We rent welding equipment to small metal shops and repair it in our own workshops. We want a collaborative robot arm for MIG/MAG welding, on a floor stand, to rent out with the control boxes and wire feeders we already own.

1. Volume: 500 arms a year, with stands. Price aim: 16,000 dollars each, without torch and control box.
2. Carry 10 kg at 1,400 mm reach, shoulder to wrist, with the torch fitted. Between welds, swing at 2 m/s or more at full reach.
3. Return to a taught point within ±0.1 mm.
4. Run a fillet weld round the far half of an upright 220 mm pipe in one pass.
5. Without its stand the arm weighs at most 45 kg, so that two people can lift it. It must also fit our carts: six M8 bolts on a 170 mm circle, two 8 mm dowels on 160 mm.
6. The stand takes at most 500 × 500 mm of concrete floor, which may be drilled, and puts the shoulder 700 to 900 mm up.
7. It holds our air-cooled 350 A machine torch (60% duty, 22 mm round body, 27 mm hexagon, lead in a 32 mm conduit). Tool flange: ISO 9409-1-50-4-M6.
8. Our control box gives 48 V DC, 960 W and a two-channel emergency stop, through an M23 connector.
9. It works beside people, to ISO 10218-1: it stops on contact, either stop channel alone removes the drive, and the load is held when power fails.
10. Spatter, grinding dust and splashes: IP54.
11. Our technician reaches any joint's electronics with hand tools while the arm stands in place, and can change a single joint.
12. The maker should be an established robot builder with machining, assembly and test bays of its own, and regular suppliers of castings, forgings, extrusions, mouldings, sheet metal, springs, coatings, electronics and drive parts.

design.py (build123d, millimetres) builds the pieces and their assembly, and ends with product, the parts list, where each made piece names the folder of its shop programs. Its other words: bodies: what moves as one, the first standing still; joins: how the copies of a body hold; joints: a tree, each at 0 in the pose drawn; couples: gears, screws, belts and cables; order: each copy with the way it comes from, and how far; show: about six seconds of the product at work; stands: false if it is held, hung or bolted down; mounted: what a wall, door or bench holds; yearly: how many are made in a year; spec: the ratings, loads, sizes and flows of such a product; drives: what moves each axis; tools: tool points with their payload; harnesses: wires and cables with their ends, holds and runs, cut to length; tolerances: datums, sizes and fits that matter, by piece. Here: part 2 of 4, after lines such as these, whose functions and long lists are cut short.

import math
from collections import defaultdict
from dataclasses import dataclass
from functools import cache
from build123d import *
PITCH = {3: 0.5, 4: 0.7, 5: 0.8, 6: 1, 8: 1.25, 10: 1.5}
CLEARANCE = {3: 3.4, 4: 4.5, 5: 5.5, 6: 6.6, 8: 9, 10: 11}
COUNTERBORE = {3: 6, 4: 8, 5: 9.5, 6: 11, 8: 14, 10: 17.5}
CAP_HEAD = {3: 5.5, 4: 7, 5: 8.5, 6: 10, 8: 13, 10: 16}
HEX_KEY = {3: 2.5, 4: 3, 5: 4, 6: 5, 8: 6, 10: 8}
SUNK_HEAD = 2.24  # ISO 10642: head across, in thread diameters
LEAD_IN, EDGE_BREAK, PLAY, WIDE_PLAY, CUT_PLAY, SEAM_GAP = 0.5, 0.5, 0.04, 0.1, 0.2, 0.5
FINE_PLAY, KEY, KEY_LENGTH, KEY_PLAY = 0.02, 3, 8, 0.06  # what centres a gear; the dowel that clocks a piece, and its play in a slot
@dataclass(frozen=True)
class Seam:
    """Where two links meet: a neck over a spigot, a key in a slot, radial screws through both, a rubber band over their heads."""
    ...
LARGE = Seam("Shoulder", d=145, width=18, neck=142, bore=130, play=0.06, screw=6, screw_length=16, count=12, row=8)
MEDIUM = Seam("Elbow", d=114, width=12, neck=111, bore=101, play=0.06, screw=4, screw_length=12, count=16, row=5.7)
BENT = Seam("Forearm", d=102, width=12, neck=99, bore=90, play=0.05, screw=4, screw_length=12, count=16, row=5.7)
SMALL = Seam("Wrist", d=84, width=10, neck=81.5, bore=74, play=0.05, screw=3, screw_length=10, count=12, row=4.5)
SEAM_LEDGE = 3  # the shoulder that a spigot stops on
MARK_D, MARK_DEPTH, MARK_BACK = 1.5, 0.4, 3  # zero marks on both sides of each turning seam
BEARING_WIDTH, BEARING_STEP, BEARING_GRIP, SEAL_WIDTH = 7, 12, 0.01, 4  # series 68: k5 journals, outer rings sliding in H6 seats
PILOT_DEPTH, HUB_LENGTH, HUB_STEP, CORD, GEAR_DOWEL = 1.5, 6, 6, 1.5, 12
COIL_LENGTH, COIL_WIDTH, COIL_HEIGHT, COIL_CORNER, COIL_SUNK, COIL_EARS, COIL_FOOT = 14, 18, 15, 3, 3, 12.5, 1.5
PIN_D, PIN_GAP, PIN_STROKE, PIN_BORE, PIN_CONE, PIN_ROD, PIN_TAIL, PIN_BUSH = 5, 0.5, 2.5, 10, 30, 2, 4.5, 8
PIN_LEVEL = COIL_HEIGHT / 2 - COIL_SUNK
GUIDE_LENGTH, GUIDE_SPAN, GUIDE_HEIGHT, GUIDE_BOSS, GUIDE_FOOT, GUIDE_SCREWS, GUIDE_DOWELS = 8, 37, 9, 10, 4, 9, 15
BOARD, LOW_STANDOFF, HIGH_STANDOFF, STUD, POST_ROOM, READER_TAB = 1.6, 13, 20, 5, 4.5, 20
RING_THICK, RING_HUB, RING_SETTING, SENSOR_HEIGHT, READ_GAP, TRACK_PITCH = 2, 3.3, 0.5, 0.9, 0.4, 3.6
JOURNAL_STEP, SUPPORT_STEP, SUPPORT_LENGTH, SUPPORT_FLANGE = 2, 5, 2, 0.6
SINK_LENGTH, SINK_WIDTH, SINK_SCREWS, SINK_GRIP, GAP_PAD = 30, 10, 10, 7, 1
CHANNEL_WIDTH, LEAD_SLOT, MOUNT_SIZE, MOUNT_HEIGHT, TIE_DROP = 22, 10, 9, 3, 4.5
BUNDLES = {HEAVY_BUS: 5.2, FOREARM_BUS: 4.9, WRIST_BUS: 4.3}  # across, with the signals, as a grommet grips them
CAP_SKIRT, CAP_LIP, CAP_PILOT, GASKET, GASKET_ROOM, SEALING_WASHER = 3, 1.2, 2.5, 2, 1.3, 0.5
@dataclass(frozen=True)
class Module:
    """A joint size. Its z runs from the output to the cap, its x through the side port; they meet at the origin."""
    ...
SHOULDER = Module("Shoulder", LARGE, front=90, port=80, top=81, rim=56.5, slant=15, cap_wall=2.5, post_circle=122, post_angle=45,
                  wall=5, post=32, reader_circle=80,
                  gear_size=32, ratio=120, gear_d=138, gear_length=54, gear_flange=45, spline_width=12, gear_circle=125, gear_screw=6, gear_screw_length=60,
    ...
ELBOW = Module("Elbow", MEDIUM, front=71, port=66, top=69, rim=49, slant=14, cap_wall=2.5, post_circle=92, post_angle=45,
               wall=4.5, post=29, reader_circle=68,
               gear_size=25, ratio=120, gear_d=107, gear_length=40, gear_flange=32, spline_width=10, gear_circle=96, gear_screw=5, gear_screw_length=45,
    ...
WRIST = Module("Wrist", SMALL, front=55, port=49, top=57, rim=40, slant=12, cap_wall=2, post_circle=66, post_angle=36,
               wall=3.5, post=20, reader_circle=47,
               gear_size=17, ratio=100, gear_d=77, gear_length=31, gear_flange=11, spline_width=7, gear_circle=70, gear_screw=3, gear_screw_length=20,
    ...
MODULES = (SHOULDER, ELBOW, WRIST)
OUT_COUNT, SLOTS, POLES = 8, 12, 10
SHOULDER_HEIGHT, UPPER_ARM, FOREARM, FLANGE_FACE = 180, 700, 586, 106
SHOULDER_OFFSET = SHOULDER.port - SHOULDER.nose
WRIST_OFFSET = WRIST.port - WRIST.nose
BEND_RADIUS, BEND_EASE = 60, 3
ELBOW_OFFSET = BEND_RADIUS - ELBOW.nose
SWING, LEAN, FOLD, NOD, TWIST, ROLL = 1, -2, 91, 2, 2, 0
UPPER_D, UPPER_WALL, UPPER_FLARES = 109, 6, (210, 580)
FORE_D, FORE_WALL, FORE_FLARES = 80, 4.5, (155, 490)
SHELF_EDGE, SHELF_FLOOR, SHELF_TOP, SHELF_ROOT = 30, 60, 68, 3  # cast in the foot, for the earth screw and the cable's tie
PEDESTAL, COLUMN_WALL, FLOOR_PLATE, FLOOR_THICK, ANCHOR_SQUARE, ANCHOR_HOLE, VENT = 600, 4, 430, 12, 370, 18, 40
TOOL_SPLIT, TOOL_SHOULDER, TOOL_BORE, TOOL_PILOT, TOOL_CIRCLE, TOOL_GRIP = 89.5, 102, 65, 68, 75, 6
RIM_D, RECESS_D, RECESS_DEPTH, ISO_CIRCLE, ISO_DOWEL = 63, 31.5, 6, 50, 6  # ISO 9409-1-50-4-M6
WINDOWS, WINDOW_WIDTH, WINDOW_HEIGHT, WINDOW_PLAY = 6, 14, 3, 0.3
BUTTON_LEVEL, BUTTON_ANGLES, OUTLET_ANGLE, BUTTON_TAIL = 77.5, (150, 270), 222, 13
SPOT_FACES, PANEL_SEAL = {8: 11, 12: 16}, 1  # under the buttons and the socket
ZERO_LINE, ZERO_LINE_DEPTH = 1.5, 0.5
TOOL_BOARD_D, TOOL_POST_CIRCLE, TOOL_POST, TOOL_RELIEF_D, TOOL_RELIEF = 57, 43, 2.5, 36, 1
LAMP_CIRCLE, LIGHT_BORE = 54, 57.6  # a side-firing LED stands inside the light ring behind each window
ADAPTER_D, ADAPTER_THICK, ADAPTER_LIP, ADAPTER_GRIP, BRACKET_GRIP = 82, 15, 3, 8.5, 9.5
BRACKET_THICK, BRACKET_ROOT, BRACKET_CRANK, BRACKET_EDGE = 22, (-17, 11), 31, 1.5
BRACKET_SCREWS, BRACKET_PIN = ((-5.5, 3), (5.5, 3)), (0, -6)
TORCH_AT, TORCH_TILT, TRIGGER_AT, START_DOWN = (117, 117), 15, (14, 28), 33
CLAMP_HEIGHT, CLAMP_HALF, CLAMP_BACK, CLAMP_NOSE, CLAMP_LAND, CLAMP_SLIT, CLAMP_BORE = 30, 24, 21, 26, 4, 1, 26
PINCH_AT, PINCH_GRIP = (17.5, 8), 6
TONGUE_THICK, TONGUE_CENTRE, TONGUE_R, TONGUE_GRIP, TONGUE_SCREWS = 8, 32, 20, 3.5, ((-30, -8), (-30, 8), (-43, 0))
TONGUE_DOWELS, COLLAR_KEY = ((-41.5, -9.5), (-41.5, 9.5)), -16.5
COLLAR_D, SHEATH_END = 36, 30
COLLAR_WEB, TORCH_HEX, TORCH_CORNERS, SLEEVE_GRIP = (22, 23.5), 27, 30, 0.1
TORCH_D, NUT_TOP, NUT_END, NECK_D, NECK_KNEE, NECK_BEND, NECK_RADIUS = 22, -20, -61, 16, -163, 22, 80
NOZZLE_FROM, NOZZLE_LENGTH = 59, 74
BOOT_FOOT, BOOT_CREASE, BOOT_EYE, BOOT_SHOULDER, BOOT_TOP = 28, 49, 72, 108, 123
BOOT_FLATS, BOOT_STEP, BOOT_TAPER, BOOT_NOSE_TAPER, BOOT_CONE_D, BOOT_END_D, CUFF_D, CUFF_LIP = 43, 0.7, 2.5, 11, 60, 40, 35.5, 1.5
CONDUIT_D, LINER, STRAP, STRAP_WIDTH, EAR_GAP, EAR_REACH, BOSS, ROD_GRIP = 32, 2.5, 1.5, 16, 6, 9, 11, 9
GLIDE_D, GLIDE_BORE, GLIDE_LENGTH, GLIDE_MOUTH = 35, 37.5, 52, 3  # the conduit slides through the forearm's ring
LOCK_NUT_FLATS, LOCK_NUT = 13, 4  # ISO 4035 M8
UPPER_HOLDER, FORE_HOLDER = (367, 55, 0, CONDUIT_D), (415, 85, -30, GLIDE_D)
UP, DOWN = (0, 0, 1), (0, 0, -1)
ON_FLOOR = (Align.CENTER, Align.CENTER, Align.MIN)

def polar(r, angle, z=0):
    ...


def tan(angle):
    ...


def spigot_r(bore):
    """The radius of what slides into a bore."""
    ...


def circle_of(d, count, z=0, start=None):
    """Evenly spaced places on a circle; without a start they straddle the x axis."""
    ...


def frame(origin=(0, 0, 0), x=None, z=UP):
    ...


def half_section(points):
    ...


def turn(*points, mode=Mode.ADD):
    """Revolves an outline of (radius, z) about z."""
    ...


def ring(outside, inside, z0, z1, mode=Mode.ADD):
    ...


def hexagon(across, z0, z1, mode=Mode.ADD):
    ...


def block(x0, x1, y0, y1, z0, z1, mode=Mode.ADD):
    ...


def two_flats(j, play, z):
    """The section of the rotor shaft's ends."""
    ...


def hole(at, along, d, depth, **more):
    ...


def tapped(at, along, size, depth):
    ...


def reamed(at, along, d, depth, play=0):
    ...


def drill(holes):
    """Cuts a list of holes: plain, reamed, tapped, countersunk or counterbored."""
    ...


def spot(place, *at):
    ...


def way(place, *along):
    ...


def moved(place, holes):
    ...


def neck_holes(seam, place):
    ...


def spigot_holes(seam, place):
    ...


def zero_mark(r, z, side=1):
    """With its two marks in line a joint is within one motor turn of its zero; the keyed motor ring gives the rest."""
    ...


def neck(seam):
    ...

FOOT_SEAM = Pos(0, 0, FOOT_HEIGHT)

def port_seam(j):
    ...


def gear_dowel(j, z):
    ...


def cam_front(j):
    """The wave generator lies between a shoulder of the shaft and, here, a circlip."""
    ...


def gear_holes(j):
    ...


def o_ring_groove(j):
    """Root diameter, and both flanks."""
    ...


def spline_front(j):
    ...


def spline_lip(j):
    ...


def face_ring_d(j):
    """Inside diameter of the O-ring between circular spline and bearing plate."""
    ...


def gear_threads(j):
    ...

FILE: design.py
def make_flexspline(j):
    r, bore, foot, lip = j.pitch_d / 2, j.nose_seal_d / 2, j.cup_floor, spline_lip(j)
    with BuildPart() as part:
        turn((bore, foot), (0.65 * r, foot), (0.65 * r, foot + 2), (r - 0.5, foot + 2), (r - 0.5, spline_front(j)), (r, spline_front(j)), (r, lip),
             (r - 1, lip), (r - 1, foot + 2.5), (0.65 * r, foot + 2.5), (0.65 * r, foot + 4), (bore, foot + 4))
    return part.part


def make_circular_spline(j):
    with BuildPart() as part:
        ring(j.gear_d - PLAY, j.pitch_d + 0.2, spline_front(j), j.gear_back)
        ring(j.register_d, 0, j.gear_back - PILOT_DEPTH - 0.3, j.gear_back, mode=Mode.SUBTRACT)
        ring(face_ring_d(j) + 3.6, face_ring_d(j) - 0.6, j.gear_back - 0.75 * CORD, j.gear_back, mode=Mode.SUBTRACT)
        drill(gear_holes(j) + [hole(gear_dowel(j, j.gear_back), DOWN, KEY + WIDE_PLAY, 6)])
    return part.part


def make_wave_generator(j):
    r, nose, hub = j.pitch_d / 2 - 1.1, cam_front(j), j.shaft / 2 + 7
    with BuildPart() as part:
        turn((0, nose), (hub - 3, nose), (hub - 3, spline_front(j) - 2), (r, spline_front(j) - 2), (r, spline_lip(j)), (hub, spline_lip(j)),
             (hub, j.gear_back - 5.5), (0, j.gear_back - 5.5))
        extrude(two_flats(j, FINE_PLAY, nose), j.gear_length, mode=Mode.SUBTRACT)
    return part.part


def make_stator(j):
    inner, outer = j.stator_bore / 2 + 2, j.stator_d / 2 - 2.5
    with BuildPart() as part:
        ring(j.stator_d - 2 * PLAY, j.stator_bore, j.core_front, j.core_back)
        with BuildSketch(Plane.YZ.offset(inner)):
            with Locations((0, j.core_front + j.stack / 2)):
                RectangleRounded(2 * inner * tan(180 / SLOTS) - 0.5, j.stack + 2 * j.end_turn, j.end_turn - 1)
        coil = extrude(amount=outer - inner, mode=Mode.PRIVATE)
        with PolarLocations(0, SLOTS, start_angle=j.lead_angle):
            add(coil)
    return part.part


def make_rotor(j):
    with BuildPart() as part:
        ring(j.stator_bore - 1, j.shaft + 3 + PLAY, j.core_front, j.core_back)
        ring(j.shaft + 6, 0, j.core_front, j.core_front + 2, mode=Mode.SUBTRACT)
        with Locations((0, 0, j.core_front)), PolarLocations(j.stator_bore / 2, POLES):
            Box(5, 1.5, j.stack, align=ON_FLOOR, mode=Mode.SUBTRACT)  # the gaps between the magnets
    return part.part


def plain_ring(outside, inside, width):
    with BuildPart() as part:
        ring(outside, inside, 0, width)
    return part.part


def raceway(j, play):
    r, middle = j.shaft / 2 + 1.9 + play, BEARING_WIDTH / 2
    return [(r, 0), (r, middle - 1.5), (r - 0.7, middle - 0.5), (r - 0.7, middle + 0.5), (r, middle + 1.5), (r, BEARING_WIDTH)]


def make_bearing_inner_ring(j):
    r = j.shaft / 2
    with BuildPart() as part:
        turn(*raceway(j, 0), (r + 0.3, BEARING_WIDTH), (r, BEARING_WIDTH - 0.3), (r, 0.3), (r + 0.3, 0))
    return part.part


def make_bearing_outer_ring(j):
    r = (j.shaft + BEARING_STEP) / 2
    with BuildPart() as part:
        turn(*raceway(j, 0.03), (r - 0.3, BEARING_WIDTH), (r, BEARING_WIDTH - 0.3), (r, 0.3), (r - 0.3, 0))
    return part.part


def make_disc_spring(j):
    """Pressed to the flat top of its curve, where wear and tolerances hardly change its force."""
    inner, outer = j.shaft / 2 + 0.2, j.clutch_d / 2
    with BuildPart() as part:
        turn((inner, 0), (outer, j.spring_height - j.spring_thick), (outer, j.spring_height), (inner, j.spring_thick))
    return part.part


def make_motor_code_ring(j):
    """Keyed on the shaft's flats. Its two tracks face the encoder board; their fine poles' field has died away 3 mm off."""
    face = j.encoder_level - SENSOR_HEIGHT - READ_GAP
    with BuildPart() as part:
        ring(j.code_d, 0, face - RING_THICK, face)
        ring(j.shaft + 4, 0, j.clip_level + j.clip_thick + RING_SETTING, face)
        extrude(two_flats(j, FINE_PLAY, j.deck), LOW_STANDOFF, mode=Mode.SUBTRACT)
    return part.part


def make_output_code_ring(j):
    bore, hub = (j.tube - 0.5 + FINE_PLAY) / 2, (j.tube + JOURNAL_STEP - 0.03) / 2
    with BuildPart() as part:
        turn((bore, -RING_HUB), (hub - 0.3, -RING_HUB), (hub, 0.3 - RING_HUB), (hub, 0), (j.code_d / 2, 0), (j.code_d / 2, RING_THICK), (bore, RING_THICK))
    return part.part


def make_shaft_seal(shaft, seat):
    """Its open side, toward the grease, lies on z = 0."""
    r, out = shaft / 2, seat / 2
    with BuildPart() as part:
        turn((r, 0.5), (r + 0.8, 0.5), (r + 1.6, 3), (out - 1, 3), (out - 1, 0), (out, 0), (out, SEAL_WIDTH), (r + 0.8, SEAL_WIDTH), (r, 1.2))
    return part.part


def make_o_ring(inside):
    with BuildPart() as part:
        Torus((inside + CORD) / 2, CORD / 2)
    return part.part


def make_circlip(j):
    with BuildPart() as part:
        ring(j.shaft + 4, j.clip_groove, 0, j.clip_thick)
        block(-1.5, 1.5, 0, j.shaft, 0, j.clip_thick, mode=Mode.SUBTRACT)
    return part.part


PIN_AXIS = frame((0, 0, PIN_LEVEL), z=(1, 0, 0))


def plunger(play, nose, tail):
    """The pin with its conical pole and its tail rod, as (radius, length)."""
    r, rod = (PIN_D + play) / 2, (PIN_ROD + play) / 2
    return [(0, -nose), (r, -nose), (r, PIN_BORE - (r - rod) / tan(PIN_CONE)), (rod, PIN_BORE), (rod, tail), (0, tail)]


def make_brake_coil(play, bush=0):
    """The solenoid lies along x, its front at the origin; the return spring is inside. Behind a guide the pin has more play; without one it runs in a bush.

    The winding is 6 x 14.5 x 10: at the start of the stroke it pulls 2.5 N cold and 1.8 N at 70 C, against the spring's 0.8 N."""
    with BuildPart() as part:
        with BuildSketch(Plane.XY.offset(-COIL_SUNK)):
            RectangleRounded(COIL_LENGTH, COIL_WIDTH, COIL_CORNER, align=(Align.MIN, Align.CENTER))
        extrude(amount=COIL_HEIGHT)
        if bush:
            add(PIN_AXIS * Pos(0, 0, -bush) * plain_ring(PIN_BUSH, 0, bush))
        with BuildSketch():
            with Locations((COIL_LENGTH / 2, 0)):
                SlotCenterToCenter(2 * COIL_EARS, 7, rotation=90)
        extrude(amount=COIL_FOOT)
        drill([hole((COIL_LENGTH / 2, side * COIL_EARS, 0), UP, CLEARANCE[3], COIL_FOOT) for side in (1, -1)])
        add(PIN_AXIS * revolve(half_section(plunger(play, bush, COIL_LENGTH)), Axis.Z, mode=Mode.PRIVATE), mode=Mode.SUBTRACT)
    return part.part


def make_brake_pin(guide):
    """Drawn back, as while the arm has power; the motor rocks the star off it before it is pulled.

    With the cap off, a screwdriver through the boards' notch levers it back by its tail."""
    tail = COIL_LENGTH + PIN_TAIL
    with BuildPart() as part:
        turn(*plunger(0, guide, tail))
        ring(2 * PIN_ROD, 0, tail - 0.8, tail)
    return PIN_AXIS * part.part


def make_standoff(length):
    with BuildPart() as part:
        hexagon(5, 0, length)
        ring(3, 0, -STUD, 0)
        ring(3, 0, length - STUD - 1, length, mode=Mode.SUBTRACT)
    return part.part


def make_grommet(j):
    with BuildPart() as part:
        ring(j.tube + 3, BUNDLES[j.bus[1]], -1, BOARD + 2)
        fillet(part.edges().filter_by(GeomType.CIRCLE), 0.8)
        ring(j.tube + 4, j.tube, 0, BOARD, mode=Mode.SUBTRACT)
    return part.part


def make_tie_mount():
    """The bundle lies along x, the tie passes under the bridge along y."""
    with BuildPart() as part:
        Box(MOUNT_SIZE, MOUNT_SIZE, 0.8, align=ON_FLOOR)
        Box(6, 3, MOUNT_HEIGHT, align=ON_FLOOR)
        block(-1.6, 1.6, -2, 2, 0.8, 2, mode=Mode.SUBTRACT)
    return part.part


# ---------------------------------------------------------------- links
@dataclass(frozen=True)
class Tube:
    """A link tube along z, measured from the joint that carries it."""
    low: Seam
    high: Seam
    start: float
    end: float
    d: float
    wall: float
    flares: tuple


UPPER_TUBE = Tube(LARGE, MEDIUM, SHOULDER.port, UPPER_ARM - ELBOW.port, UPPER_D, UPPER_WALL, UPPER_FLARES)
FORE_TUBE = Tube(BENT, SMALL, BEND_RADIUS, FOREARM - WRIST.port, FORE_D, FORE_WALL, FORE_FLARES)


def tube_bore(t):
    """The cored inside: it narrows from the low spigot to the high one, and leaves metal for the threads in each."""
    low, high, r = t.low.bore / 2 - t.low.screw - 4, t.high.bore / 2 - t.high.screw - 3, t.d / 2 - t.wall
    return [(low, t.start), (low, t.start + 45), (r, t.flares[0]), (r, t.end - 35), (high, t.end - 16), (high, t.end)]


def tube_seams(t):
    return (t.low, Pos(0, 0, t.start)), (t.high, Pos(0, 0, t.end) * Rot(180, 0, 0))


def tube_holes(t):
    return [h for seam, place in tube_seams(t) for h in spigot_holes(seam, place)]


def make_tube(t):
    low, high, r = t.low.spigot_r, t.high.spigot_r, t.d / 2
    first, last = t.start + t.low.width, t.end - t.high.width
    with BuildPart() as part:
        with BuildSketch(Plane.XZ):
            with BuildLine():
                Polyline((t.low.d / 2, first), (low, first), (low, t.start + LEAD_IN), (low - LEAD_IN, t.start), *tube_bore(t),
                         (high - LEAD_IN, t.end), (high, t.end - LEAD_IN), (high, last), (t.high.d / 2, last))
                TangentArc((r, t.flares[1]), (t.high.d / 2, last), tangent=(0, 1))
                Line((r, t.flares[0]), (r, t.flares[1]))
                TangentArc((r, t.flares[0]), (t.low.d / 2, first), tangent=(0, -1))
            make_face()
        revolve(axis=Axis.Z)
        drill(tube_holes(t))
    return part.part


BEND_SEAMS = ((MEDIUM, Pos(BEND_RADIUS, 0, 0) * Rot(0, 90, 0)), (BENT, Pos(0, 0, BEND_RADIUS)))


def bend_sections(first, last):
    """Circles that fan round the inside of the elbow, from J3's output to the forearm."""
    sections = []
    for angle in range(0, 91, 15):
        cos, sin, _ = polar(1, angle)
        ease = BEND_EASE * (2 * sin * cos) ** 2 / 2
        reach = BEND_RADIUS - ease
        with BuildSketch(Plane((BEND_RADIUS - reach * sin, 0, BEND_RADIUS - reach * cos), x_dir=(0, 1, 0), z_dir=(-cos, 0, sin))) as sketch:
            Circle((first + (last - first) * sin ** 2) / 2 - ease)
        sections.append(sketch.sketch)
    return sections


def bend_holes():
    return [h for seam, place in BEND_SEAMS for h in neck_holes(seam, place)] + moved(BEND_SEAMS[0][1], [zero_mark(MEDIUM.d / 2, -MARK_BACK)])


def make_elbow_bend():
    with BuildPart() as part:
        loft(bend_sections(MEDIUM.d, BENT.d))
        loft(bend_sections(MEDIUM.bore - 2 * SEAM_LEDGE, BENT.bore - 2 * SEAM_LEDGE), mode=Mode.SUBTRACT)
        for seam, place in BEND_SEAMS:
            add(place * neck(seam))
        drill(bend_holes())
    return part.part


# ---------------------------------------------------------------- tool end (z along the tool axis from J5, y toward the torch)
TOOL_SEAM = Pos(0, 0, -WRIST.nose) * Rot(180, 0, 0)
TOOL_FLOOR = TOOL_SPLIT + WINDOW_HEIGHT + WINDOW_PLAY
ADAPTER_FACE = FLANGE_FACE + ADAPTER_THICK


def tool_wall(angle):
    return frame(polar(WRIST.r, angle, BUTTON_LEVEL), UP, polar(1, angle))


def tool_screws(z):
    return circle_of(TOOL_CIRCLE, WINDOWS, z, start=0)


def tool_posts(z):
    return circle_of(TOOL_POST_CIRCLE, 3, z, start=90)


def iso_dowel(z):
    return (0, -ISO_CIRCLE / 2, z)


def panel_holes():
    """Spot-faced fine threads for the socket and the buttons, by their angle."""
    threads = {OUTLET_ANGLE: (12, 1), **{angle: (8, 0.75) for angle in BUTTON_ANGLES}}
    return {angle: moved(tool_wall(angle), [hole((0, 0, 0), DOWN, size - pitch, 15, tap=size, pitch=pitch, tap_depth=13)])[0] for angle, (size, pitch) in threads.items()}


def spot_face(h):
    return hole(h["at"], h["along"], SPOT_FACES[h["tap"]], PANEL_SEAL, flat=True)


def tool_housing_holes():
    return [tapped(at, DOWN, 3, 7) for at in tool_screws(TOOL_SPLIT)] + neck_holes(SMALL, TOOL_SEAM)


def make_tool_housing():
    with BuildPart() as part:
        turn((TOOL_BORE / 2, -WRIST.nose), (WRIST.r, -WRIST.nose), (WRIST.r, TOOL_SPLIT), (TOOL_PILOT / 2 + 0.3, TOOL_SPLIT),
             (TOOL_PILOT / 2, TOOL_SPLIT - 0.3), (TOOL_PILOT / 2, TOOL_SPLIT - 2), (TOOL_BORE / 2, TOOL_SPLIT - 2))
        add(TOOL_SEAM * neck(SMALL))
        block(-ZERO_LINE / 2, ZERO_LINE / 2, WRIST.r - ZERO_LINE_DEPTH, SMALL.d, -WRIST.nose, TOOL_SPLIT, mode=Mode.SUBTRACT)
        drill([spot_face(h) for h in panel_holes().values()])
        drill(tool_housing_holes() + list(panel_holes().values()))
    return part.part


def flange_face_holes():
    thick = TOOL_SHOULDER - TOOL_SPLIT
    return [tapped(at, DOWN, 6, 9) for at in circle_of(ISO_CIRCLE, 4, FLANGE_FACE)] + [hole(iso_dowel(FLANGE_FACE), DOWN, ISO_DOWEL - 0.2, 7, ream=ISO_DOWEL)] + \
           [hole(at, DOWN, CLEARANCE[3], thick + 0.5, counterbore=COUNTERBORE[3], sunk=thick - TOOL_GRIP) for at in tool_screws(TOOL_SHOULDER)]


def flange_back_holes():
    return [tapped(at, UP, 3, 7) for at in tool_posts(TOOL_FLOOR)]


def make_tool_flange():
    pilot, rim, lip = spigot_r(TOOL_PILOT), spigot_r(RIM_D), TOOL_SPLIT - 1.5
    with BuildPart() as part:
        turn((0, TOOL_FLOOR), (TOOL_BORE / 2, TOOL_FLOOR), (TOOL_BORE / 2, lip), (pilot - 0.3, lip), (pilot, lip + 0.3), (pilot, TOOL_SPLIT), (WRIST.r, TOOL_SPLIT),
             (WRIST.r, TOOL_SHOULDER - 1), (WRIST.r - 1, TOOL_SHOULDER), (rim, TOOL_SHOULDER), (rim, FLANGE_FACE - LEAD_IN), (rim - LEAD_IN, FLANGE_FACE),
             (RECESS_D / 2 + LEAD_IN, FLANGE_FACE), (RECESS_D / 2, FLANGE_FACE - LEAD_IN), (RECESS_D / 2, FLANGE_FACE - RECESS_DEPTH), (0, FLANGE_FACE - RECESS_DEPTH))
        ring(TOOL_RELIEF_D, 0, TOOL_FLOOR, TOOL_FLOOR + TOOL_RELIEF, mode=Mode.SUBTRACT)  # over the pins of the board's sockets
        with Locations((0, 0, lip)), PolarLocations(WRIST.r - 5, WINDOWS, start_angle=180 / WINDOWS):
            Box(14, WINDOW_WIDTH + WINDOW_PLAY, TOOL_FLOOR - lip, align=ON_FLOOR, mode=Mode.SUBTRACT)
        drill(flange_face_holes() + flange_back_holes())
    return part.part


def make_light_ring():
    with BuildPart() as part:
        with BuildSketch():
            Circle(TOOL_BORE / 2 - 0.2)
            with PolarLocations(0, WINDOWS, start_angle=180 / WINDOWS):
                Rectangle(SMALL.d, WINDOW_WIDTH, align=(Align.MIN, Align.CENTER))
            Circle(WRIST.r, mode=Mode.INTERSECT)
            Circle(LIGHT_BORE / 2, mode=Mode.SUBTRACT)
        extrude(amount=WINDOW_HEIGHT)
    return part.part


def make_tool_board():
    with BuildPart() as part:
        with BuildSketch():
            Circle(TOOL_BOARD_D / 2)
            with Locations(tool_posts(0)):
                Circle(1.6, mode=Mode.SUBTRACT)
        extrude(amount=BOARD)
    return part.part


def make_button(proud):
    """A sealed push button with an M8 x 0.75 barrel; its knob stands so far proud of the wall."""
    with BuildPart() as part:
        turn((0, -BUTTON_TAIL), (3.4, -BUTTON_TAIL), (3.4, -8), (4, -8), (4, 0), (5.3, 0), (5, 1), (3.8, 1), (3.8, 0.3), (3.3, 0.3), (3.3, proud), (0, proud))
    return part.part


def make_socket():
    """An M12 panel socket, screwed into an M12 x 1 hole."""
    with BuildPart() as part:
        hexagon(15, 0, 2)
        turn((0, -6), (6, -6), (6, 6), (4.2, 6), (4.2, 1), (0, 1))
    return part.part


def make_dust_cap():
    with BuildPart() as part:
        turn((6, 2), (7, 2), (7, 6.5), (6, 7.5), (0, 7.5), (0, 6), (6, 6))
    return part.part


PLUG_TAIL, PLUG_RIBS = (32, 0, 25), (21.5, 24.5, 27.5)


def make_angled_plug():
    """An M12 angled plug: on the socket along z, its cable leaves along x."""
    tail = frame((0, 0, PLUG_TAIL[2]), z=(1, 0, 0))
    with BuildPart() as part:
        turn((0, 6), (5.5, 6), (5.5, 10.5), (4.5, 10.5), (4.5, 12), (5.5, 12), (5.5, 14), (6.5, 14), (6.5, 30), (4.5, 32), (0, 32))
        with Locations(tail):
            Cone(6, 5, 20, align=ON_FLOOR)
            Cone(5, 3.8, PLUG_TAIL[0], align=ON_FLOOR)
        add([tail * Pos(0, 0, at) * plain_ring(12, 6.8, 1.2) for at in PLUG_RIBS], mode=Mode.SUBTRACT)
    return part.part


def make_plug_nut():
    """The plug's knurled coupling nut."""
    with BuildPart() as part:
        turn((6, 2), (7, 2), (7.5, 2.5), (7.5, 9), (6.8, 9.5), (6.8, 12), (4.5, 12), (4.5, 10.5), (6, 10.5))
        with PolarLocations(7.7, 24):
            Cylinder(0.6, 12, align=ON_FLOOR, mode=Mode.SUBTRACT)
    return part.part


# ---------------------------------------------------------------- torch holder
def adapter_face_holes():
    return [hole(at, DOWN, CLEARANCE[6], ADAPTER_THICK + 0.5, counterbore=COUNTERBORE[6], sunk=ADAPTER_THICK - ADAPTER_GRIP) for at in circle_of(ISO_CIRCLE, 4, ADAPTER_FACE)] + \
           [hole((*BRACKET_PIN, ADAPTER_FACE), DOWN, 3.8, 6, ream=4)]


def adapter_back_holes():
    return [hole((*at, FLANGE_FACE), UP, CLEARANCE[5], ADAPTER_THICK + 0.5, counterbore=COUNTERBORE[5], sunk=ADAPTER_THICK - BRACKET_GRIP) for at in BRACKET_SCREWS] + \
           [hole(iso_dowel(FLANGE_FACE), UP, ISO_DOWEL - 0.2, 7, ream=ISO_DOWEL + PLAY)]


def make_adapter():
    r, lip = ADAPTER_D / 2, FLANGE_FACE - ADAPTER_LIP
    with BuildPart() as part:
        turn((0, FLANGE_FACE), (RIM_D / 2, FLANGE_FACE), (RIM_D / 2, lip + LEAD_IN), (RIM_D / 2 + LEAD_IN, lip), (r - LEAD_IN, lip), (r, lip + LEAD_IN),
             (r, ADAPTER_FACE - LEAD_IN), (r - LEAD_IN, ADAPTER_FACE), (0, ADAPTER_FACE))
        drill(adapter_face_holes() + adapter_back_holes())
    return part.part

# The bracket lies flat: x toward the torch, y away from the adapter. The clamp and the torch: x away from the bracket, z toward the conduit.
TAIL = Pos(*TORCH_AT) * Rot(0, 0, TORCH_TILT)
CLAMP_ON_BRACKET = TAIL * Rot(90, 0, 0)
TRIGGER_SOCKET = frame((*TRIGGER_AT, -BRACKET_THICK / 2), (0, 1, 0), DOWN)
START_BUTTON = frame((BRACKET_ROOT[0] + START_DOWN * tan(BRACKET_CRANK), START_DOWN, 3), UP, polar(-1, -BRACKET_CRANK))


def bracket_corners():
    """Down the front edge, round the tail and up the back edge."""
    def knee(root, side):
        x, y, _ = spot(TAIL, 0, side * CLAMP_HEIGHT / 2, 0)
        down = (y + (root - x) * tan(TORCH_TILT)) / (1 - tan(BRACKET_CRANK) * tan(TORCH_TILT))
        return root + down * tan(BRACKET_CRANK), down
    back, front = BRACKET_ROOT
    end = [tuple(spot(TAIL, -CLAMP_BACK - 0.2, side * CLAMP_HEIGHT / 2, 0)[:2]) for side in (-1, 1)]
    return [(back, 0), (front, 0), knee(front, -1), *end, knee(back, 1)]


def bracket_outline():
    corners = bracket_corners()
    with BuildSketch() as sketch:
        Polygon(*corners, align=None)
        fillet([sketch.vertices().sort_by_distance(corners[k])[0] for k in (2, 5)], 7)
    return sketch.sketch


def bracket_lap_holes():
    lap = BRACKET_THICK / 2 - TONGUE_THICK
    return moved(TAIL, [tapped((*at, lap), DOWN, 4, BRACKET_THICK - TONGUE_THICK + 1.5) for at in TONGUE_SCREWS] + [reamed((*at, lap), DOWN, 4, 6) for at in TONGUE_DOWELS])


def bracket_edge_holes():
    return [tapped((y, 0, x), (0, 1, 0), 5, 12) for x, y in BRACKET_SCREWS] + [hole((BRACKET_PIN[1], 0, 0), (0, 1, 0), 3.8, 6, ream=4 + PLAY)] + \
           moved(START_BUTTON, [hole((0, 0, 0), DOWN, 7.25, 11, tap=8, pitch=0.75, tap_depth=9)])


def bracket_socket_hole():
    return moved(TRIGGER_SOCKET, [hole((0, 0, 0), DOWN, 11, 18.5, tap=12, pitch=1, tap_depth=8)])


def make_bracket():
    with BuildPart() as part:
        extrude(bracket_outline(), BRACKET_THICK / 2, both=True)
        chamfer(part.edges().filter_by(Plane.XY), BRACKET_EDGE)
        with Locations(TAIL * Pos(-TONGUE_CENTRE, 0, BRACKET_THICK / 2 - TONGUE_THICK)):
            Cylinder(TONGUE_R + 0.1, TONGUE_THICK, align=ON_FLOOR, mode=Mode.SUBTRACT)
        drill(bracket_lap_holes() + bracket_socket_hole())
        drill(bracket_edge_holes())
    return part.part


def make_start_button():
    with BuildPart() as part:
        turn((0, -5), (4, -5), (4, 0), (6, 0), (6, 2), (5, 2), (5, 7), (4, 8), (0, 8))
    return part.part


def pinch_screws(x):
    return [(x, sy * PINCH_AT[0], sz * PINCH_AT[1]) for sy in (1, -1) for sz in (1, -1)]


def clamp_half(side, reach):
    """Half of the eight-sided clamp, seen along the torch."""
    half = [(side * CLAMP_SLIT / 2, CLAMP_HALF), (side * CLAMP_LAND, CLAMP_HALF), (side * reach, BRACKET_THICK / 2)]
    with BuildSketch() as sketch:
        Polygon(*(half + [(x, -y) for x, y in half[::-1]])[::-side], align=None)
        Circle(CLAMP_BORE / 2, mode=Mode.SUBTRACT)
    return sketch.sketch


def tongue_holes():
    return [hole((x, BRACKET_THICK / 2, z), (0, -1, 0), CLEARANCE[4], TONGUE_THICK + 0.5, counterbore=COUNTERBORE[4], sunk=TONGUE_THICK - TONGUE_GRIP) for x, z in TONGUE_SCREWS] + \
           [reamed((x, BRACKET_THICK / 2, z), (0, -1, 0), 4, TONGUE_THICK + 1.5, 0.01) for x, z in TONGUE_DOWELS]


def clamp_body_holes():
    return [tapped(at, (-1, 0, 0), 4, 17) for at in pinch_screws(-CLAMP_SLIT / 2)] + [reamed((COLLAR_KEY, 0, CLAMP_HEIGHT / 2), DOWN, KEY, 6)]


def make_clamp_body():
    with BuildPart() as part:
        extrude(clamp_half(-1, CLAMP_BACK), CLAMP_HEIGHT / 2, both=True)
        with BuildSketch(Plane.XZ.offset(-BRACKET_THICK / 2)):
            with Locations((-TONGUE_CENTRE, 0)):
                Circle(TONGUE_R)
            with Locations((-CLAMP_BACK, 0)):
                Rectangle(2 * TONGUE_R, CLAMP_HEIGHT, align=(Align.MAX, Align.CENTER), mode=Mode.INTERSECT)
        extrude(amount=TONGUE_THICK)
        fillet(part.edges().filter_by(Axis.Z).sort_by_distance((-CLAMP_BACK, BRACKET_THICK / 2, 0))[0], 6)
        drill(tongue_holes() + clamp_body_holes())
    return part.part


def clamp_cap_holes():
    return [hole(at, (-1, 0, 0), CLEARANCE[4], CLAMP_NOSE, counterbore=COUNTERBORE[4], sunk=CLAMP_NOSE - PINCH_GRIP) for at in pinch_screws(CLAMP_NOSE)]


def make_clamp_cap():
    with BuildPart() as part:
        extrude(clamp_half(1, CLAMP_NOSE), CLAMP_HEIGHT / 2, both=True)
        drill(clamp_cap_holes())
    return part.part


def make_torch_sleeve():
    """Keeps the welding current out of the arm: unbroken from the torch's nut to well inside the collar, and thin enough for the clamp to squeeze."""
    foot, end, r, bore = -CLAMP_HEIGHT / 2, COLLAR_WEB[0] - 0.2, CLAMP_BORE / 2, (TORCH_D - SLEEVE_GRIP) / 2
    with BuildPart() as part:
        turn((bore, NUT_TOP), (r + 3, NUT_TOP), (r + 3, foot), (r, foot), (r, end - LEAD_IN), (r - LEAD_IN, end), (bore + LEAD_IN, end), (bore, end - LEAD_IN))
    return part.part


def collar_socket():
    with BuildSketch(Plane.XY.offset(COLLAR_WEB[1])) as sketch:
        RegularPolygon((TORCH_HEX + KEY_PLAY) / 2, 6, major_radius=False)
        fillet(sketch.vertices(), 2.5)
    return sketch.sketch


def make_torch_collar():
    """Shrouds the torch's live hexagon, and keys it to the dowel in the clamp."""
    foot, slot = CLAMP_HEIGHT / 2, (KEY + KEY_PLAY) / 2
    with BuildPart() as part:
        ring(COLLAR_D, TORCH_D + CUT_PLAY, foot, BOOT_FOOT)
        ring(CLAMP_BORE + WIDE_PLAY, 0, foot, COLLAR_WEB[0], mode=Mode.SUBTRACT)
        extrude(collar_socket(), BOOT_FOOT, mode=Mode.SUBTRACT)
        block(-COLLAR_D, 0, -slot, slot, foot, foot + KEY, mode=Mode.SUBTRACT)
    return part.part


# ---------------------------------------------------------------- torch (bought)
NOZZLE = Pos(0, 0, NECK_KNEE) * Rot(0, 180 + NECK_BEND, 0) * Pos(0, 0, NOZZLE_FROM)
GAS_BORE, BOOT_ROOM, BOOT_OUTLET = 6, 46, frame((4, 26.5, BOOT_EYE), z=(0.8, 0.2, -0.55))


def make_torch_body():
    with BuildPart() as part:
        ring(TORCH_D, 0, NUT_TOP - 20, BOOT_FOOT + 40)
        hexagon(TORCH_HEX, COLLAR_WEB[1], BOOT_FOOT)
        ring(TORCH_CORNERS, 0, NUT_END, BOOT_TOP, mode=Mode.INTERSECT)
        ring(GAS_BORE, 0, NUT_END, BOOT_TOP, mode=Mode.SUBTRACT)
    return part.part


def make_torch_boot():
    """Six facets, widest at a crease over the tapered nose, run out into a round shoulder; above it a lipped cuff takes the conduit."""
    end, cuff, lip = BOOT_END_D / 2, CUFF_D / 2, BOOT_TOP - CUFF_LIP
    with BuildPart() as part:
        for flats, to, taper in ((BOOT_FLATS, BOOT_SHOULDER, BOOT_TAPER), (BOOT_FLATS - 2 * BOOT_STEP, BOOT_FOOT, BOOT_NOSE_TAPER)):
            with BuildSketch(Plane.XY.offset(BOOT_CREASE)):
                RegularPolygon(flats / 2, 6, major_radius=False, rotation=30)
            extrude(amount=to - BOOT_CREASE, taper=taper)
        turn((0, BOOT_FOOT), (BOOT_CONE_D / 2, BOOT_FOOT), (end, BOOT_SHOULDER), (0, BOOT_SHOULDER), mode=Mode.INTERSECT)
        turn((0, BOOT_SHOULDER), (cuff, BOOT_SHOULDER), (cuff, lip - 1), (cuff + CUFF_LIP, lip), (cuff + CUFF_LIP, BOOT_TOP), (0, BOOT_TOP))
        with Locations(BOOT_OUTLET * Rot(180, 0, 0)):
            Cone(3.5, 4.5, 18, align=ON_FLOOR)
        ring(TORCH_D, 0, BOOT_FOOT, BOOT_FOOT + 40, mode=Mode.SUBTRACT)
        ring(GAS_BORE, 0, BOOT_FOOT, BOOT_TOP, mode=Mode.SUBTRACT)
        ring(27, 0, BOOT_TOP - BOOT_ROOM, BOOT_TOP, mode=Mode.SUBTRACT)
        ring(CONDUIT_D + 1, 0, BOOT_SHOULDER, BOOT_TOP, mode=Mode.SUBTRACT)
        drill([hole((-3, -BOOT_CONE_D / 2, BOOT_EYE), (0, 1, 0), 8, 14)])  # the screw that joins its shells
    return part.part


def make_torch_nut():
    with BuildPart() as part:
        turn((TORCH_D / 2, NUT_TOP), (21, NUT_TOP), (23.5, NUT_TOP - 3), (23.5, NUT_END + 12), (20, NUT_END + 8), (14, NUT_END + 8), (13, NUT_END),
             (10.5, NUT_END), (10.5, NUT_TOP - 20), (TORCH_D / 2, NUT_TOP - 20))
        with Locations((0, 0, NUT_END)), PolarLocations(26, 10):
            Cylinder(4, NUT_TOP - NUT_END, align=ON_FLOOR, mode=Mode.SUBTRACT)
    return part.part


def make_torch_neck():
    seam = plain_ring(NECK_D + 2, NECK_D - 1.6, 1.5)  # where the sheath ends
    with BuildPart() as part:
        with BuildLine():
            FilletPolyline((0, 0, NUT_TOP - 20), (0, 0, NECK_KNEE), NOZZLE.position, radius=NECK_RADIUS)
        with BuildSketch(Plane.XY.offset(NUT_TOP - 20)):
            Circle(NECK_D / 2)
            Circle(GAS_BORE / 2, mode=Mode.SUBTRACT)
        sweep()
        turn((7, NUT_TOP - 20), (10.5, NUT_TOP - 20), (10.5, NUT_END - 8), (9.5, NUT_END - 10), (10.5, NUT_END - 13), (10.5, NUT_END - 19), (7, NUT_END - 24))
        add(NOZZLE * Pos(0, 0, -SHEATH_END) * seam, mode=Mode.SUBTRACT)
    return part.part


def make_diffuser():
    with BuildPart() as part:
        turn((GAS_BORE / 2, 0), (8, 0), (8, 22), (5.5, 24), (5.5, 46), (GAS_BORE / 2, 46))
        drill([hole(polar(6, a, 31), polar(-1, a), 2, 4) for a in range(0, 360, 90)])
    return part.part


def make_contact_tip():
    with BuildPart() as part:
        turn((0.6, 38), (3, 38), (3, 46), (4, 46), (4, 64), (2, NOZZLE_LENGTH - 1), (0.6, NOZZLE_LENGTH - 1))
    return part.part


def make_nozzle():
    with BuildPart() as part:
        turn((8, 0), (10, 0), (11, 1), (11, 16), (10.5, 17), (10.5, 48), (8, NOZZLE_LENGTH), (7, NOZZLE_LENGTH), (9, 48), (9, 22), (8, 22))
    return part.part


# ---------------------------------------------------------------- conduit holders (bought pipe clamps; the pipe lies along z, a half on +y)
def clamp_ears(d, y):
    return [(side * (d / 2 + LINER + STRAP + EAR_REACH), y, 0) for side in (1, -1)]


def ear_lift(d):
    """Half the gap between the ears: a clamp on a link is drawn tight, one on the conduit shut."""
    return 0 if d in (CONDUIT_D, GLIDE_D) else EAR_GAP / 2


def boss_top(d):
    return d / 2 + LINER + STRAP + BOSS


def saddle_threads(d):
    return [hole(at, (0, 1, 0), 6, STRAP + 4) for at in clamp_ears(d, ear_lift(d))] + [hole((0, boss_top(d), 0), (0, -1, 0), 8, BOSS)]


def strap_blank(d):
    inside = d / 2 + LINER
    with BuildPart() as part:
        with BuildSketch():
            Circle(inside + STRAP)
            with Locations((0, ear_lift(d) + STRAP / 2)):
                Rectangle(2 * (inside + STRAP + EAR_REACH + 7), STRAP)
            Circle(inside, mode=Mode.SUBTRACT)
            with Locations((0, ear_lift(d))):
                Rectangle(3 * d, d, align=(Align.CENTER, Align.MIN), mode=Mode.INTERSECT)
        extrude(amount=STRAP_WIDTH / 2, both=True)
        tips = part.edges().filter_by(Axis.Y).group_by(Axis.X)
        fillet(tips[0] + tips[-1], 6)
    return part.part


def make_strap(d):
    with BuildPart() as part:
        add(strap_blank(d))
        drill([hole(at, (0, 1, 0), CLEARANCE[6], STRAP) for at in clamp_ears(d, ear_lift(d))])
    return part.part


def make_saddle(d):
    """The half with the welded nuts and the M8 boss."""
    with BuildPart() as part:
        add(strap_blank(d))
        with BuildSketch(Plane.XZ.offset(-boss_top(d))):
            RegularPolygon(6, 6, major_radius=False)
        extrude(amount=BOSS + STRAP - 0.1)
        with BuildSketch(Plane.XZ.offset(-ear_lift(d) - STRAP - 4)):
            with Locations([(x, 0) for x, _, _ in clamp_ears(d, 0)]):
                RegularPolygon(5, 6, major_radius=False)
        extrude(amount=4)
        drill(saddle_threads(d))
    return part.part


def make_liner(d):
    with BuildPart() as part:
        ring(d + 2 * (LINER + STRAP + 1), d, -STRAP_WIDTH / 2 - 4, STRAP_WIDTH / 2 + 4)
        fillet(part.edges().filter_by(GeomType.CIRCLE).group_by(SortBy.RADIUS)[-1], 2)
        ring(2 * d, d + 2 * LINER + STRAP, 1.5 - STRAP_WIDTH / 2, STRAP_WIDTH / 2 - 1.5, mode=Mode.SUBTRACT)  # its lips hook over the strap
        block(-d, d, -d, ear_lift(d), -d, d, mode=Mode.SUBTRACT)
        add(strap_blank(d), mode=Mode.SUBTRACT)
    return part.part


def make_glide():
    """Half of the smooth, bell-mouthed sleeve that the conduit slides in; it reaches back toward the elbow, to span many corrugations."""
    front, shank, collar = STRAP_WIDTH / 2 + GLIDE_MOUTH, GLIDE_D + 2 * LINER + STRAP, GLIDE_D + 2 * (LINER + STRAP + 1)
    back = front - GLIDE_LENGTH
    with BuildPart() as part:
        for d, z0, z1 in ((shank, back, 0), (collar, -front, front), (collar, back, back + GLIDE_MOUTH)):
            ring(d, GLIDE_BORE, z0, z1)
        fillet(part.edges().filter_by(GeomType.CIRCLE).group_by(SortBy.RADIUS)[0], GLIDE_MOUTH)
        ring(2 * GLIDE_D, shank, 1.5 - STRAP_WIDTH / 2, STRAP_WIDTH / 2 - 1.5, mode=Mode.SUBTRACT)  # its lips hook over the strap
        block(-GLIDE_D, GLIDE_D, -GLIDE_D, 0, back, front, mode=Mode.SUBTRACT)
        add(strap_blank(GLIDE_D), mode=Mode.SUBTRACT)
    return part.part


# ---------------------------------------------------------------- standard parts
def make_lock_nut():
    with BuildPart() as part:
        ring(LOCK_NUT_FLATS + 2, 8, 0, LOCK_NUT)
        chamfer(part.edges().filter_by(GeomType.CIRCLE).group_by(SortBy.RADIUS)[-1], 0.9)
        hexagon(LOCK_NUT_FLATS, 0, LOCK_NUT, mode=Mode.INTERSECT)
    return part.part


def make_cap_screw(size, length):
    with BuildPart() as part:
        turn((0, -length), (size / 2, -length), (size / 2, 0), (CAP_HEAD[size] / 2, 0), (CAP_HEAD[size] / 2, size), (0, size))
        hexagon(HEX_KEY[size], size / 2, size, mode=Mode.SUBTRACT)
    return part.part


def make_sunk_screw(size, length):
    head = SUNK_HEAD * size / 2
    with BuildPart() as part:
        turn((0, -length), (size / 2, -length), (size / 2, size / 2 - head), (head, 0), (0, 0))
        hexagon(2 * size / 3, -size / 2, 0, mode=Mode.SUBTRACT)
    return part.part


def make_button_screw(size, length):
    head = {3: 5.7, 6: 10.5}[size] / 2
    with BuildPart() as part:
        turn((0, -length), (size / 2, -length), (size / 2, 0), (head, 0), (head, 0.55 * size), (0, 0.55 * size))
        fillet(part.edges().filter_by(GeomType.CIRCLE).sort_by(Axis.Z)[-1], 0.45 * size)
        hexagon(2 * size / 3, size / 5, size, mode=Mode.SUBTRACT)
    return part.part


def make_sealing_washer():
    return plain_ring(6, 3.2, SEALING_WASHER)


def make_panel_seal(d):
    return plain_ring(SPOT_FACES[d] - 0.5, d + CUT_PLAY, PANEL_SEAL)


def make_pin(d, z0, z1):
    """Dowels and threaded rods."""
    with BuildPart() as part:
        ring(d, 0, z0, z1)
        chamfer(part.edges().filter_by(GeomType.CIRCLE), d / 10)
    return part.part


# ---------------------------------------------------------------- list of pieces
WHITE, ORANGE, BAND, BLACK = "#f3f3f0 paint", "#ec2a0c plastic", "#d63c1c rubber", "black paint"
CASTING = "aluminium A356"  # heat-treated to T6 before it is machined
BAR, STEEL = "aluminium 6061-T6", "mild steel S235"
PIECES = {}


def made(name, material, finish, **more):
    PIECES[name] = dict(folder=name.lower().replace(" ", "_"), material=material, finish=finish, **more)


def bought(name, what, material, finish, grams, **more):
    PIECES[name] = dict(bought=what, material=material, finish=finish, grams=grams, **more)


def thread(d, start, end, male=False, pitch=None):
    return {"male": male, "d": d, "pitch": pitch or PITCH[d], "from": list(start), "to": list(end)}


def on_axis(d, z0, z1, **more):
    return thread(d, (0, 0, z0), (0, 0, z1), **more)


def threads_in(holes):
    return [thread(h["d"], h["at"], [p + h["depth"] * v for p, v in zip(h["at"], h["along"])]) for h in holes]


for name in ("Floor plate", "Column", "Top plate"):
    made(name, STEEL, BLACK)
for name in ("Foot", "Upper arm tube", "Elbow bend", "Forearm tube"):
    made(name, CASTING, WHITE)
for name in ("Tool housing", "Tool flange", "Adapter", "Torch bracket", "Clamp body", "Clamp cap"):
    made(name, BAR, "aluminium")
for seam in (LARGE, MEDIUM, BENT, SMALL):
    made(f"{seam.name} band", "silicone", BAND)
made("Inlet plate", "aluminium 5052-H32", "#ec2a0c paint")
made("Foot cover", "aluminium 5052-H32", "aluminium")
made("Light ring", "acrylic", "#2f7bff plastic")
made("Tool board", "FR4", "green")
made("Torch sleeve", "phenolic laminate", "#8a5a22 plastic")
made("Torch collar", "phenolic laminate", "#c4c1bc plastic")
made("Brake guide", "alloy steel 42CrMo4", "blackened steel")
made("Heat block", BAR, "aluminium")

for j in MODULES:
    n = j.name
    made(f"{n} housing", CASTING, WHITE)
    made(f"{n} cap", "PC-ABS", ORANGE)
    made(f"{n} cap gasket", "foam", BAND)  # closed-cell silicone sponge
    made(f"{n} rotor shaft", "steel C45", "blackened steel")
    made(f"{n} brake star", "spring steel", "blackened steel")
    made(f"{n} friction disc", "spring steel", "steel")
    made(f"{n} bearing shim", "spring steel", "steel")
    made(f"{n} brake lining", "phenolic laminate", "#5a4632 plastic")  # phenolic-bonded friction sheet
    made(f"{n} support bush", "phosphor bronze", "bronze")
    made(f"{n} brake collar", "free-cutting steel 11SMnPb30", "blackened steel")
    for part in ("bearing plate", "output flange", "cable tube"):
        made(f"{n} {part}", BAR, "aluminium")
    for part in ("drive board", "encoder board"):
        made(f"{n} {part}", "FR4", "green")
    gear = f"strain wave reducer size {j.gear_size}, {j.ratio}:1, hollow, for {j.peak} N m peak, with large sealed crossed-roller output bearing for {j.tilt} N m of tilt"
    for part, share in (("roller outer ring", 0.35), ("circular spline", 0.26), ("flexspline", 0.03), ("wave generator", 0.09)):
        bought(f"{n} {part}", gear, "steel", "steel", round(share * j.gear_grams))
    bought(f"{n} roller inner ring", gear, "steel", "steel", round(0.27 * j.gear_grams), threads=threads_in(gear_threads(j)))
    motor = f"frameless servo motor {j.stator_d} x {j.stack}, 48 V, {j.motor_torque} N m at {j.amps} A, {j.ohms} ohm, with a thermistor in the winding"
    bought(f"{n} stator", motor, "electrical steel", "copper", j.stator_grams)
    bought(f"{n} rotor", motor, "steel", "blackened steel", j.rotor_grams)
    for part in ("bearing inner ring", "bearing outer ring"):
        if j is SHOULDER:
            bought(f"{n} {part}", f"deep-groove ball bearing {j.bearing}-2RS, 30 x 42 x 7", "bearing steel 100Cr6", "steel", 13)
        else:
            PIECES[f"{n} {part}"] = {"bought": f"BEARING {j.bearing}"}
    bought(f"{n} shaft seal", f"radial shaft seal {j.shaft} x {j.seal_d} x {SEAL_WIDTH}", "rubber NBR", "black rubber", 3)
    bought(f"{n} nose seal", f"radial shaft seal {j.land_d} x {j.nose_seal_d} x {SEAL_WIDTH}", "rubber NBR", "black rubber", 2)
    bought(f"{n} disc spring", f"disc spring {j.clutch_d} x {j.shaft + 0.4} x {j.spring_thick}, {3 * j.spring_thick:.2f} high when free, {j.spring_newtons} N as fitted",
           "spring steel", "blackened steel", round((j.clutch_d ** 2 - j.shaft ** 2) * j.spring_thick / 165, 1), flexible=True)
    bought(f"{n} circlip", f"circlip DIN 471 {j.shaft - 1} x {j.clip_thick}", "spring steel", "blackened steel", 1.5)
    code = f"absolute magnetic nonius ring, {j.pole_pairs} and {j.pole_pairs - 1} pole pairs, poles {j.pole_width} wide, on a steel hub"
    bought(f"{n} motor code ring", f"{code}, bore {j.shaft - 1}", "steel", "dark grey plastic", round(j.code_d ** 2 / 120))
    bought(f"{n} output code ring", f"{code}, bore {j.tube - 0.5}", "steel", "dark grey plastic", round(j.code_d ** 2 / 100))
    bought(f"{n} grommet", f"slit strain-relief grommet for a {j.tube} mm hole", "rubber NBR", "black rubber", 1)
    PIECES[f"{n} O-ring"] = {"bought": f"ORING {o_ring_groove(j)[0]:g}x{CORD}"}
    PIECES[f"{n} face ring"] = {"bought": f"ORING {face_ring_d(j)}x{CORD}"}

for name, reach in (("Brake", GUIDE_LENGTH + PIN_STROKE), ("Wrist brake", WRIST.guide + PIN_STROKE)):
    solenoid = f"brake solenoid {COIL_LENGTH} x {COIL_WIDTH} x {COIL_HEIGHT}, 48 V, 12 W to pull in and 0.5 W to hold, conical pole, 2.5 N at its {PIN_STROKE} mm stroke, " \
               f"return spring 0.8 N out and 1.1 N in, {PIN_D} mm pin with a hardened tip standing {reach} out, release tail"
    bought(f"{name} solenoid", solenoid, "steel", "zinc steel", 23)
    bought(f"{name} pin", solenoid, "hardened shaft steel", "steel", round(1.2 + 0.155 * reach, 1))
bought("Gap pad", f"insulating thermal gap pad {SINK_LENGTH} x {SINK_WIDTH} x 1.5, 3 W/m K, self-adhesive", "silicone", "#7f8fa6 rubber", 1)
bought("Earth washer", "serrated washer DIN 6798 A 4.3", "spring steel", "zinc steel", 0.2)
STANDOFFS = {"Encoder standoff": LOW_STANDOFF, "Drive standoff": HIGH_STANDOFF, **{f"{j.name} cap post": j.post for j in MODULES}}
for name, length in STANDOFFS.items():
    metal = ("brass", "brass") if name == "Encoder standoff" else ("steel", "zinc steel")
    bought(name, f"hexagon spacer M3 x {length}, male-female", *metal, round(0.2 + length / 6, 1),
           threads=[on_axis(3, 0, -STUD, male=True), on_axis(3, length, length - STUD - 1)])
bought("Tool standoff", f"spacer sleeve 3.2 x 6 x {TOOL_POST}", "brass", "brass", 0.4)
bought("Tie mount", "cable tie mount 9 x 9, for bonding", "PA6", "white plastic", 0.3)
bought("Base socket", "M23 flange socket, 3 + PE pins of 28 A for up to 4 mm2, and 4 signal pins", "brass", "nickel", 70)
SOCKET_THREAD, BUTTON_THREAD = on_axis(12, 0, -6, male=True, pitch=1), on_axis(8, 0, -8, male=True, pitch=0.75)
COUPLING = on_axis(12, 2, 6, pitch=1)
bought("Tool socket", "M12 panel socket, 8 pins, 2 A", "brass", "nickel", 12, threads=[SOCKET_THREAD, {**COUPLING, "male": True}])
bought("Trigger socket", "M12 panel socket, 4 pins, 4 A", "brass", "nickel", 12, threads=[SOCKET_THREAD, {**COUPLING, "male": True}])
bought("Dust cap", "M12 screw cap", "PA6", "black plastic", 1, threads=[COUPLING])
bought("Trigger plug", "M12 angled plug, 4 pins", "PA6", "black plastic", 13)
bought("Trigger plug nut", "M12 angled plug, 4 pins", "brass", "nickel", 5, threads=[COUPLING])
bought("Record button", "sealed push button 8 mm, flat, 24 V 0.5 A", "stainless steel", "stainless steel", 5, threads=[BUTTON_THREAD])
bought("Teach button", "sealed push button 8 mm, raised, 24 V 0.5 A", "brass", "black plastic", 6, threads=[BUTTON_THREAD])
bought("Start button", "sealed push button 8 mm, short, 24 V 0.5 A", "brass", "black plastic", 5, threads=[on_axis(8, 0, -5, male=True, pitch=0.75)])
GUN = "air-cooled MIG/MAG machine torch 350 A"
bought("Torch body", GUN, "brass", "nickel", 380)
bought("Torch boot", GUN, "PA6-GF30", "black plastic", 90)
bought("Torch nut", GUN, "PA6-GF30", "black plastic", 80)
bought("Torch neck", GUN, "copper", "#77777a paint", 280)
bought("Gas diffuser", GUN, "brass", "brass", 45, threads=[on_axis(6, 46, 37), on_axis(16, 0, 22, male=True, pitch=1.5)])
bought("Contact tip", "contact tip M6 for 1.0 mm wire", "copper", "copper", 12, threads=[on_axis(6, 46, 38, male=True)])
bought("Gas nozzle", "screw-on gas nozzle with insulating insert, conical, 14 mm", "copper", "nickel", 70, threads=[on_axis(16, 0, 22, pitch=1.5)])
PIPE_CLAMPS = {"Upper arm": UPPER_D, "Forearm": FORE_D, "Conduit": CONDUIT_D}
for name, d in PIPE_CLAMPS.items():
    what = f"rubber-lined pipe clamp {d} mm with M8 boss"
    bought(f"{name} saddle", what, "steel", "zinc steel", round(15 + 0.3 * d), threads=threads_in(saddle_threads(d)))
    bought(f"{name} strap", what, "steel", "zinc steel", round(5 + 0.3 * d))
    bought(f"{name} liner", what, "rubber EPDM", "black rubber", round(0.15 * d))
SLIDING_CLAMP = f"sliding pipe clamp for {CONDUIT_D} mm conduit, with M8 boss and a polyamide insert of {GLIDE_BORE} mm bore"
bought("Glide saddle", SLIDING_CLAMP, "steel", "zinc steel", 25, threads=threads_in(saddle_threads(GLIDE_D)))
bought("Glide strap", SLIDING_CLAMP, "steel", "zinc steel", 15)
bought("Glide liner", SLIDING_CLAMP, "PA6", "black plastic", 8)
# Cap screws are of class 12.9, the other screws and the rods of 10.9; they and the spacers go in with medium threadlocker
# Only the M3x6 button screws go in dry, with a polyamide patch to DIN 267-28: threadlocker would crack the PC-ABS caps
CAP_SCREWS = ((3, 6), (3, 12), (3, 20), (4, 10), (4, 16), (5, 12), (5, 20), (5, 45), (6, 16), (6, 60), (8, 16), (8, 20), (10, 20))
BUTTON_SCREWS = ((3, 6), (3, 10), (6, 16))
for standard, kind, sizes in (("ISO4762", "Cap screw", CAP_SCREWS), ("ISO10642", "Seam screw", ((3, 10), (4, 12), (6, 16))), ("ISO7380", "Button screw", BUTTON_SCREWS)):
    for size, length in sizes:
        PIECES[f"{kind} M{size}x{length}"] = {"bought": f"{standard} M{size}x{length}"}
PIECES["Button screw M3x6"]["finish"] = "zinc steel"
bought("Sealing washer", f"polyamide sealing washer DIN 433 M3, 3.2 x 6 x {SEALING_WASHER}", "PA6", "white plastic", 0.02)
for d in SPOT_FACES:
    bought(f"Panel seal {d}", f"polyamide sealing ring {d} x {SPOT_FACES[d] - 0.5} x {PANEL_SEAL}", "PA6", "black plastic", 0.1)
for d, length in ((KEY, KEY_LENGTH), (KEY, GEAR_DOWEL), (4, 10), (6, 12), (8, 18)):
    PIECES[f"Dowel {d}x{length}"] = {"bought": f"ISO2338 {d}x{length}"}
PIECES["Lock nut M8"] = {"bought": "ISO4035 M8", "finish": "zinc steel"}
for _, length, *_ in (UPPER_HOLDER, FORE_HOLDER):
    PIECES[f"Rod M8x{length}"] = {"bought": f"ROD M8x{length}"}

# Each seam is a close sliding fit, its neck held to JS7 and its spigot to js6
NECKS = {"Foot": [(LARGE, FOOT_SEAM)], "Elbow bend": BEND_SEAMS, "Tool housing": [(SMALL, TOOL_SEAM)],
         **{f"{j.name} housing": [(j.seam, port_seam(j))] for j in MODULES}}
SPIGOTS = {"Upper arm tube": tube_seams(UPPER_TUBE), "Forearm tube": tube_seams(FORE_TUBE),
           **{f"{j.name} output flange": [(j.seam, Pos(0, 0, j.nose))] for j in MODULES}}
TOLERANCES = {name: {"features": [{"at": spot(place, seam.bore / 2, 0, seam.row), "size": size} for seam, place in seams]}
              for pieces, size in ((NECKS, "JS7"), (SPIGOTS, "js6")) for name, seams in pieces.items()}

# ---------------------------------------------------------------- where the links and joints stand
BASE = Pos(0, 0, PEDESTAL)
BASE_TIE = BASE * frame((0, SHELF_EDGE + MOUNT_SIZE / 2 + 0.5, SHELF_FLOOR), (0, 1, 0), DOWN)
TURRET = BASE * Pos(0, 0, SHOULDER_HEIGHT) * Rot(0, 0, SWING)
UPPER = TURRET * Pos(SHOULDER_OFFSET, 0, 0) * Rot(LEAN, 0, 0)
FORE = UPPER * Pos(-ELBOW_OFFSET, 0, UPPER_ARM) * Rot(FOLD, 0, 0)
WRIST_1 = FORE * Pos(WRIST_OFFSET, 0, FOREARM) * Rot(NOD, 0, 0)
WRIST_2 = WRIST_1 * Pos(0, 0, WRIST_OFFSET) * Rot(0, 0, TWIST)
TOOL = WRIST_2 * Rot(90, 0, 0) * Rot(0, 0, ROLL)
TOOL_TIE = TOOL * Rot(0, 0, 30) * frame((27, 0, -WRIST.nose), (0, 1, 0))
TOOL_BOARD = TOOL * Pos(0, 0, TOOL_FLOOR - TOOL_POST) * Rot(0, 180, 0)
BRACKET = TOOL * frame((0, 0, ADAPTER_FACE), (0, 1, 0), (1, 0, 0))
TORCH = BRACKET * CLAMP_ON_BRACKET


@dataclass(frozen=True)
class Drive:
    """One axis: its module, where the housing stands, how far the keyed output is turned in it, and the links of both."""
    name: str
    module: Module
    place: Location
    turned: float
    housing_link: str
    output_link: str
    span: tuple
    speed: int


LINKS = ("base", "shoulder", "upper arm", "forearm", "wrist 1", "wrist 2", "tool")
AXES = (
    Drive("J1", SHOULDER, TURRET, -SWING, "shoulder", "base", (-175 - SWING, 175 - SWING), 120),
    Drive("J2", SHOULDER, UPPER * frame(x=UP, z=(1, 0, 0)), 180 - LEAN, "upper arm", "shoulder", (-175 - LEAN, 175 - LEAN), 120),
    Drive("J3", ELBOW, UPPER * frame((0, 0, UPPER_ARM), DOWN, (1, 0, 0)), FOLD, "upper arm", "forearm", (-160 - FOLD, 160 - FOLD), 180),
    Drive("J4", WRIST, FORE * frame((0, 0, FOREARM), DOWN, (-1, 0, 0)), 180 - NOD, "forearm", "wrist 1", (-175 + NOD, 175 + NOD), 180),
    Drive("J5", WRIST, WRIST_1 * frame(x=(-1, 0, 0), z=DOWN), -90 - TWIST, "wrist 1", "wrist 2", (-265 + TWIST, 85 + TWIST), 180),
    Drive("J6", WRIST, WRIST_2 * frame(x=DOWN, z=(0, 1, 0)), -90 - ROLL, "wrist 2", "tool", (-175 + ROLL, 175 + ROLL), 180),
)

# ---------------------------------------------------------------- copies, joins and order of assembly
PLACES, BODIES, JOINS, FITTED = defaultdict(list), defaultdict(list, {link: [] for link in LINKS}), [], {}


def copies(piece, body, places):
    names = [f"{piece}-{len(PLACES[piece]) + k + 1}" for k in range(len(places))]
    PLACES[piece] += places
    BODIES[body] += names
    return names


def one(piece, body, place):
    return copies(piece, body, [place])[0]


def screws(kind, size, length, body, place, seats, head):
    return copies(f"{kind} screw M{size}x{length}", body, [place * frame(at, z=head) for at in seats])


def put(what, place, along, travel):
    return {"put": [what] if isinstance(what, str) else list(what), "from": way(place, *along), "travel": travel}


def group(name, steps, place, along, travel):
    return [{"group": name, "steps": steps}, put("@" + name, place, along, travel)]


def join(first, second, how):
    JOINS.append([first, second, how])


def fit_dowel(length, into, body, place, d=KEY):
    dowel = one(f"Dowel {d}x{length}", body, place)
    join(dowel, into, "press")
    return put(dowel, place, UP, 70)
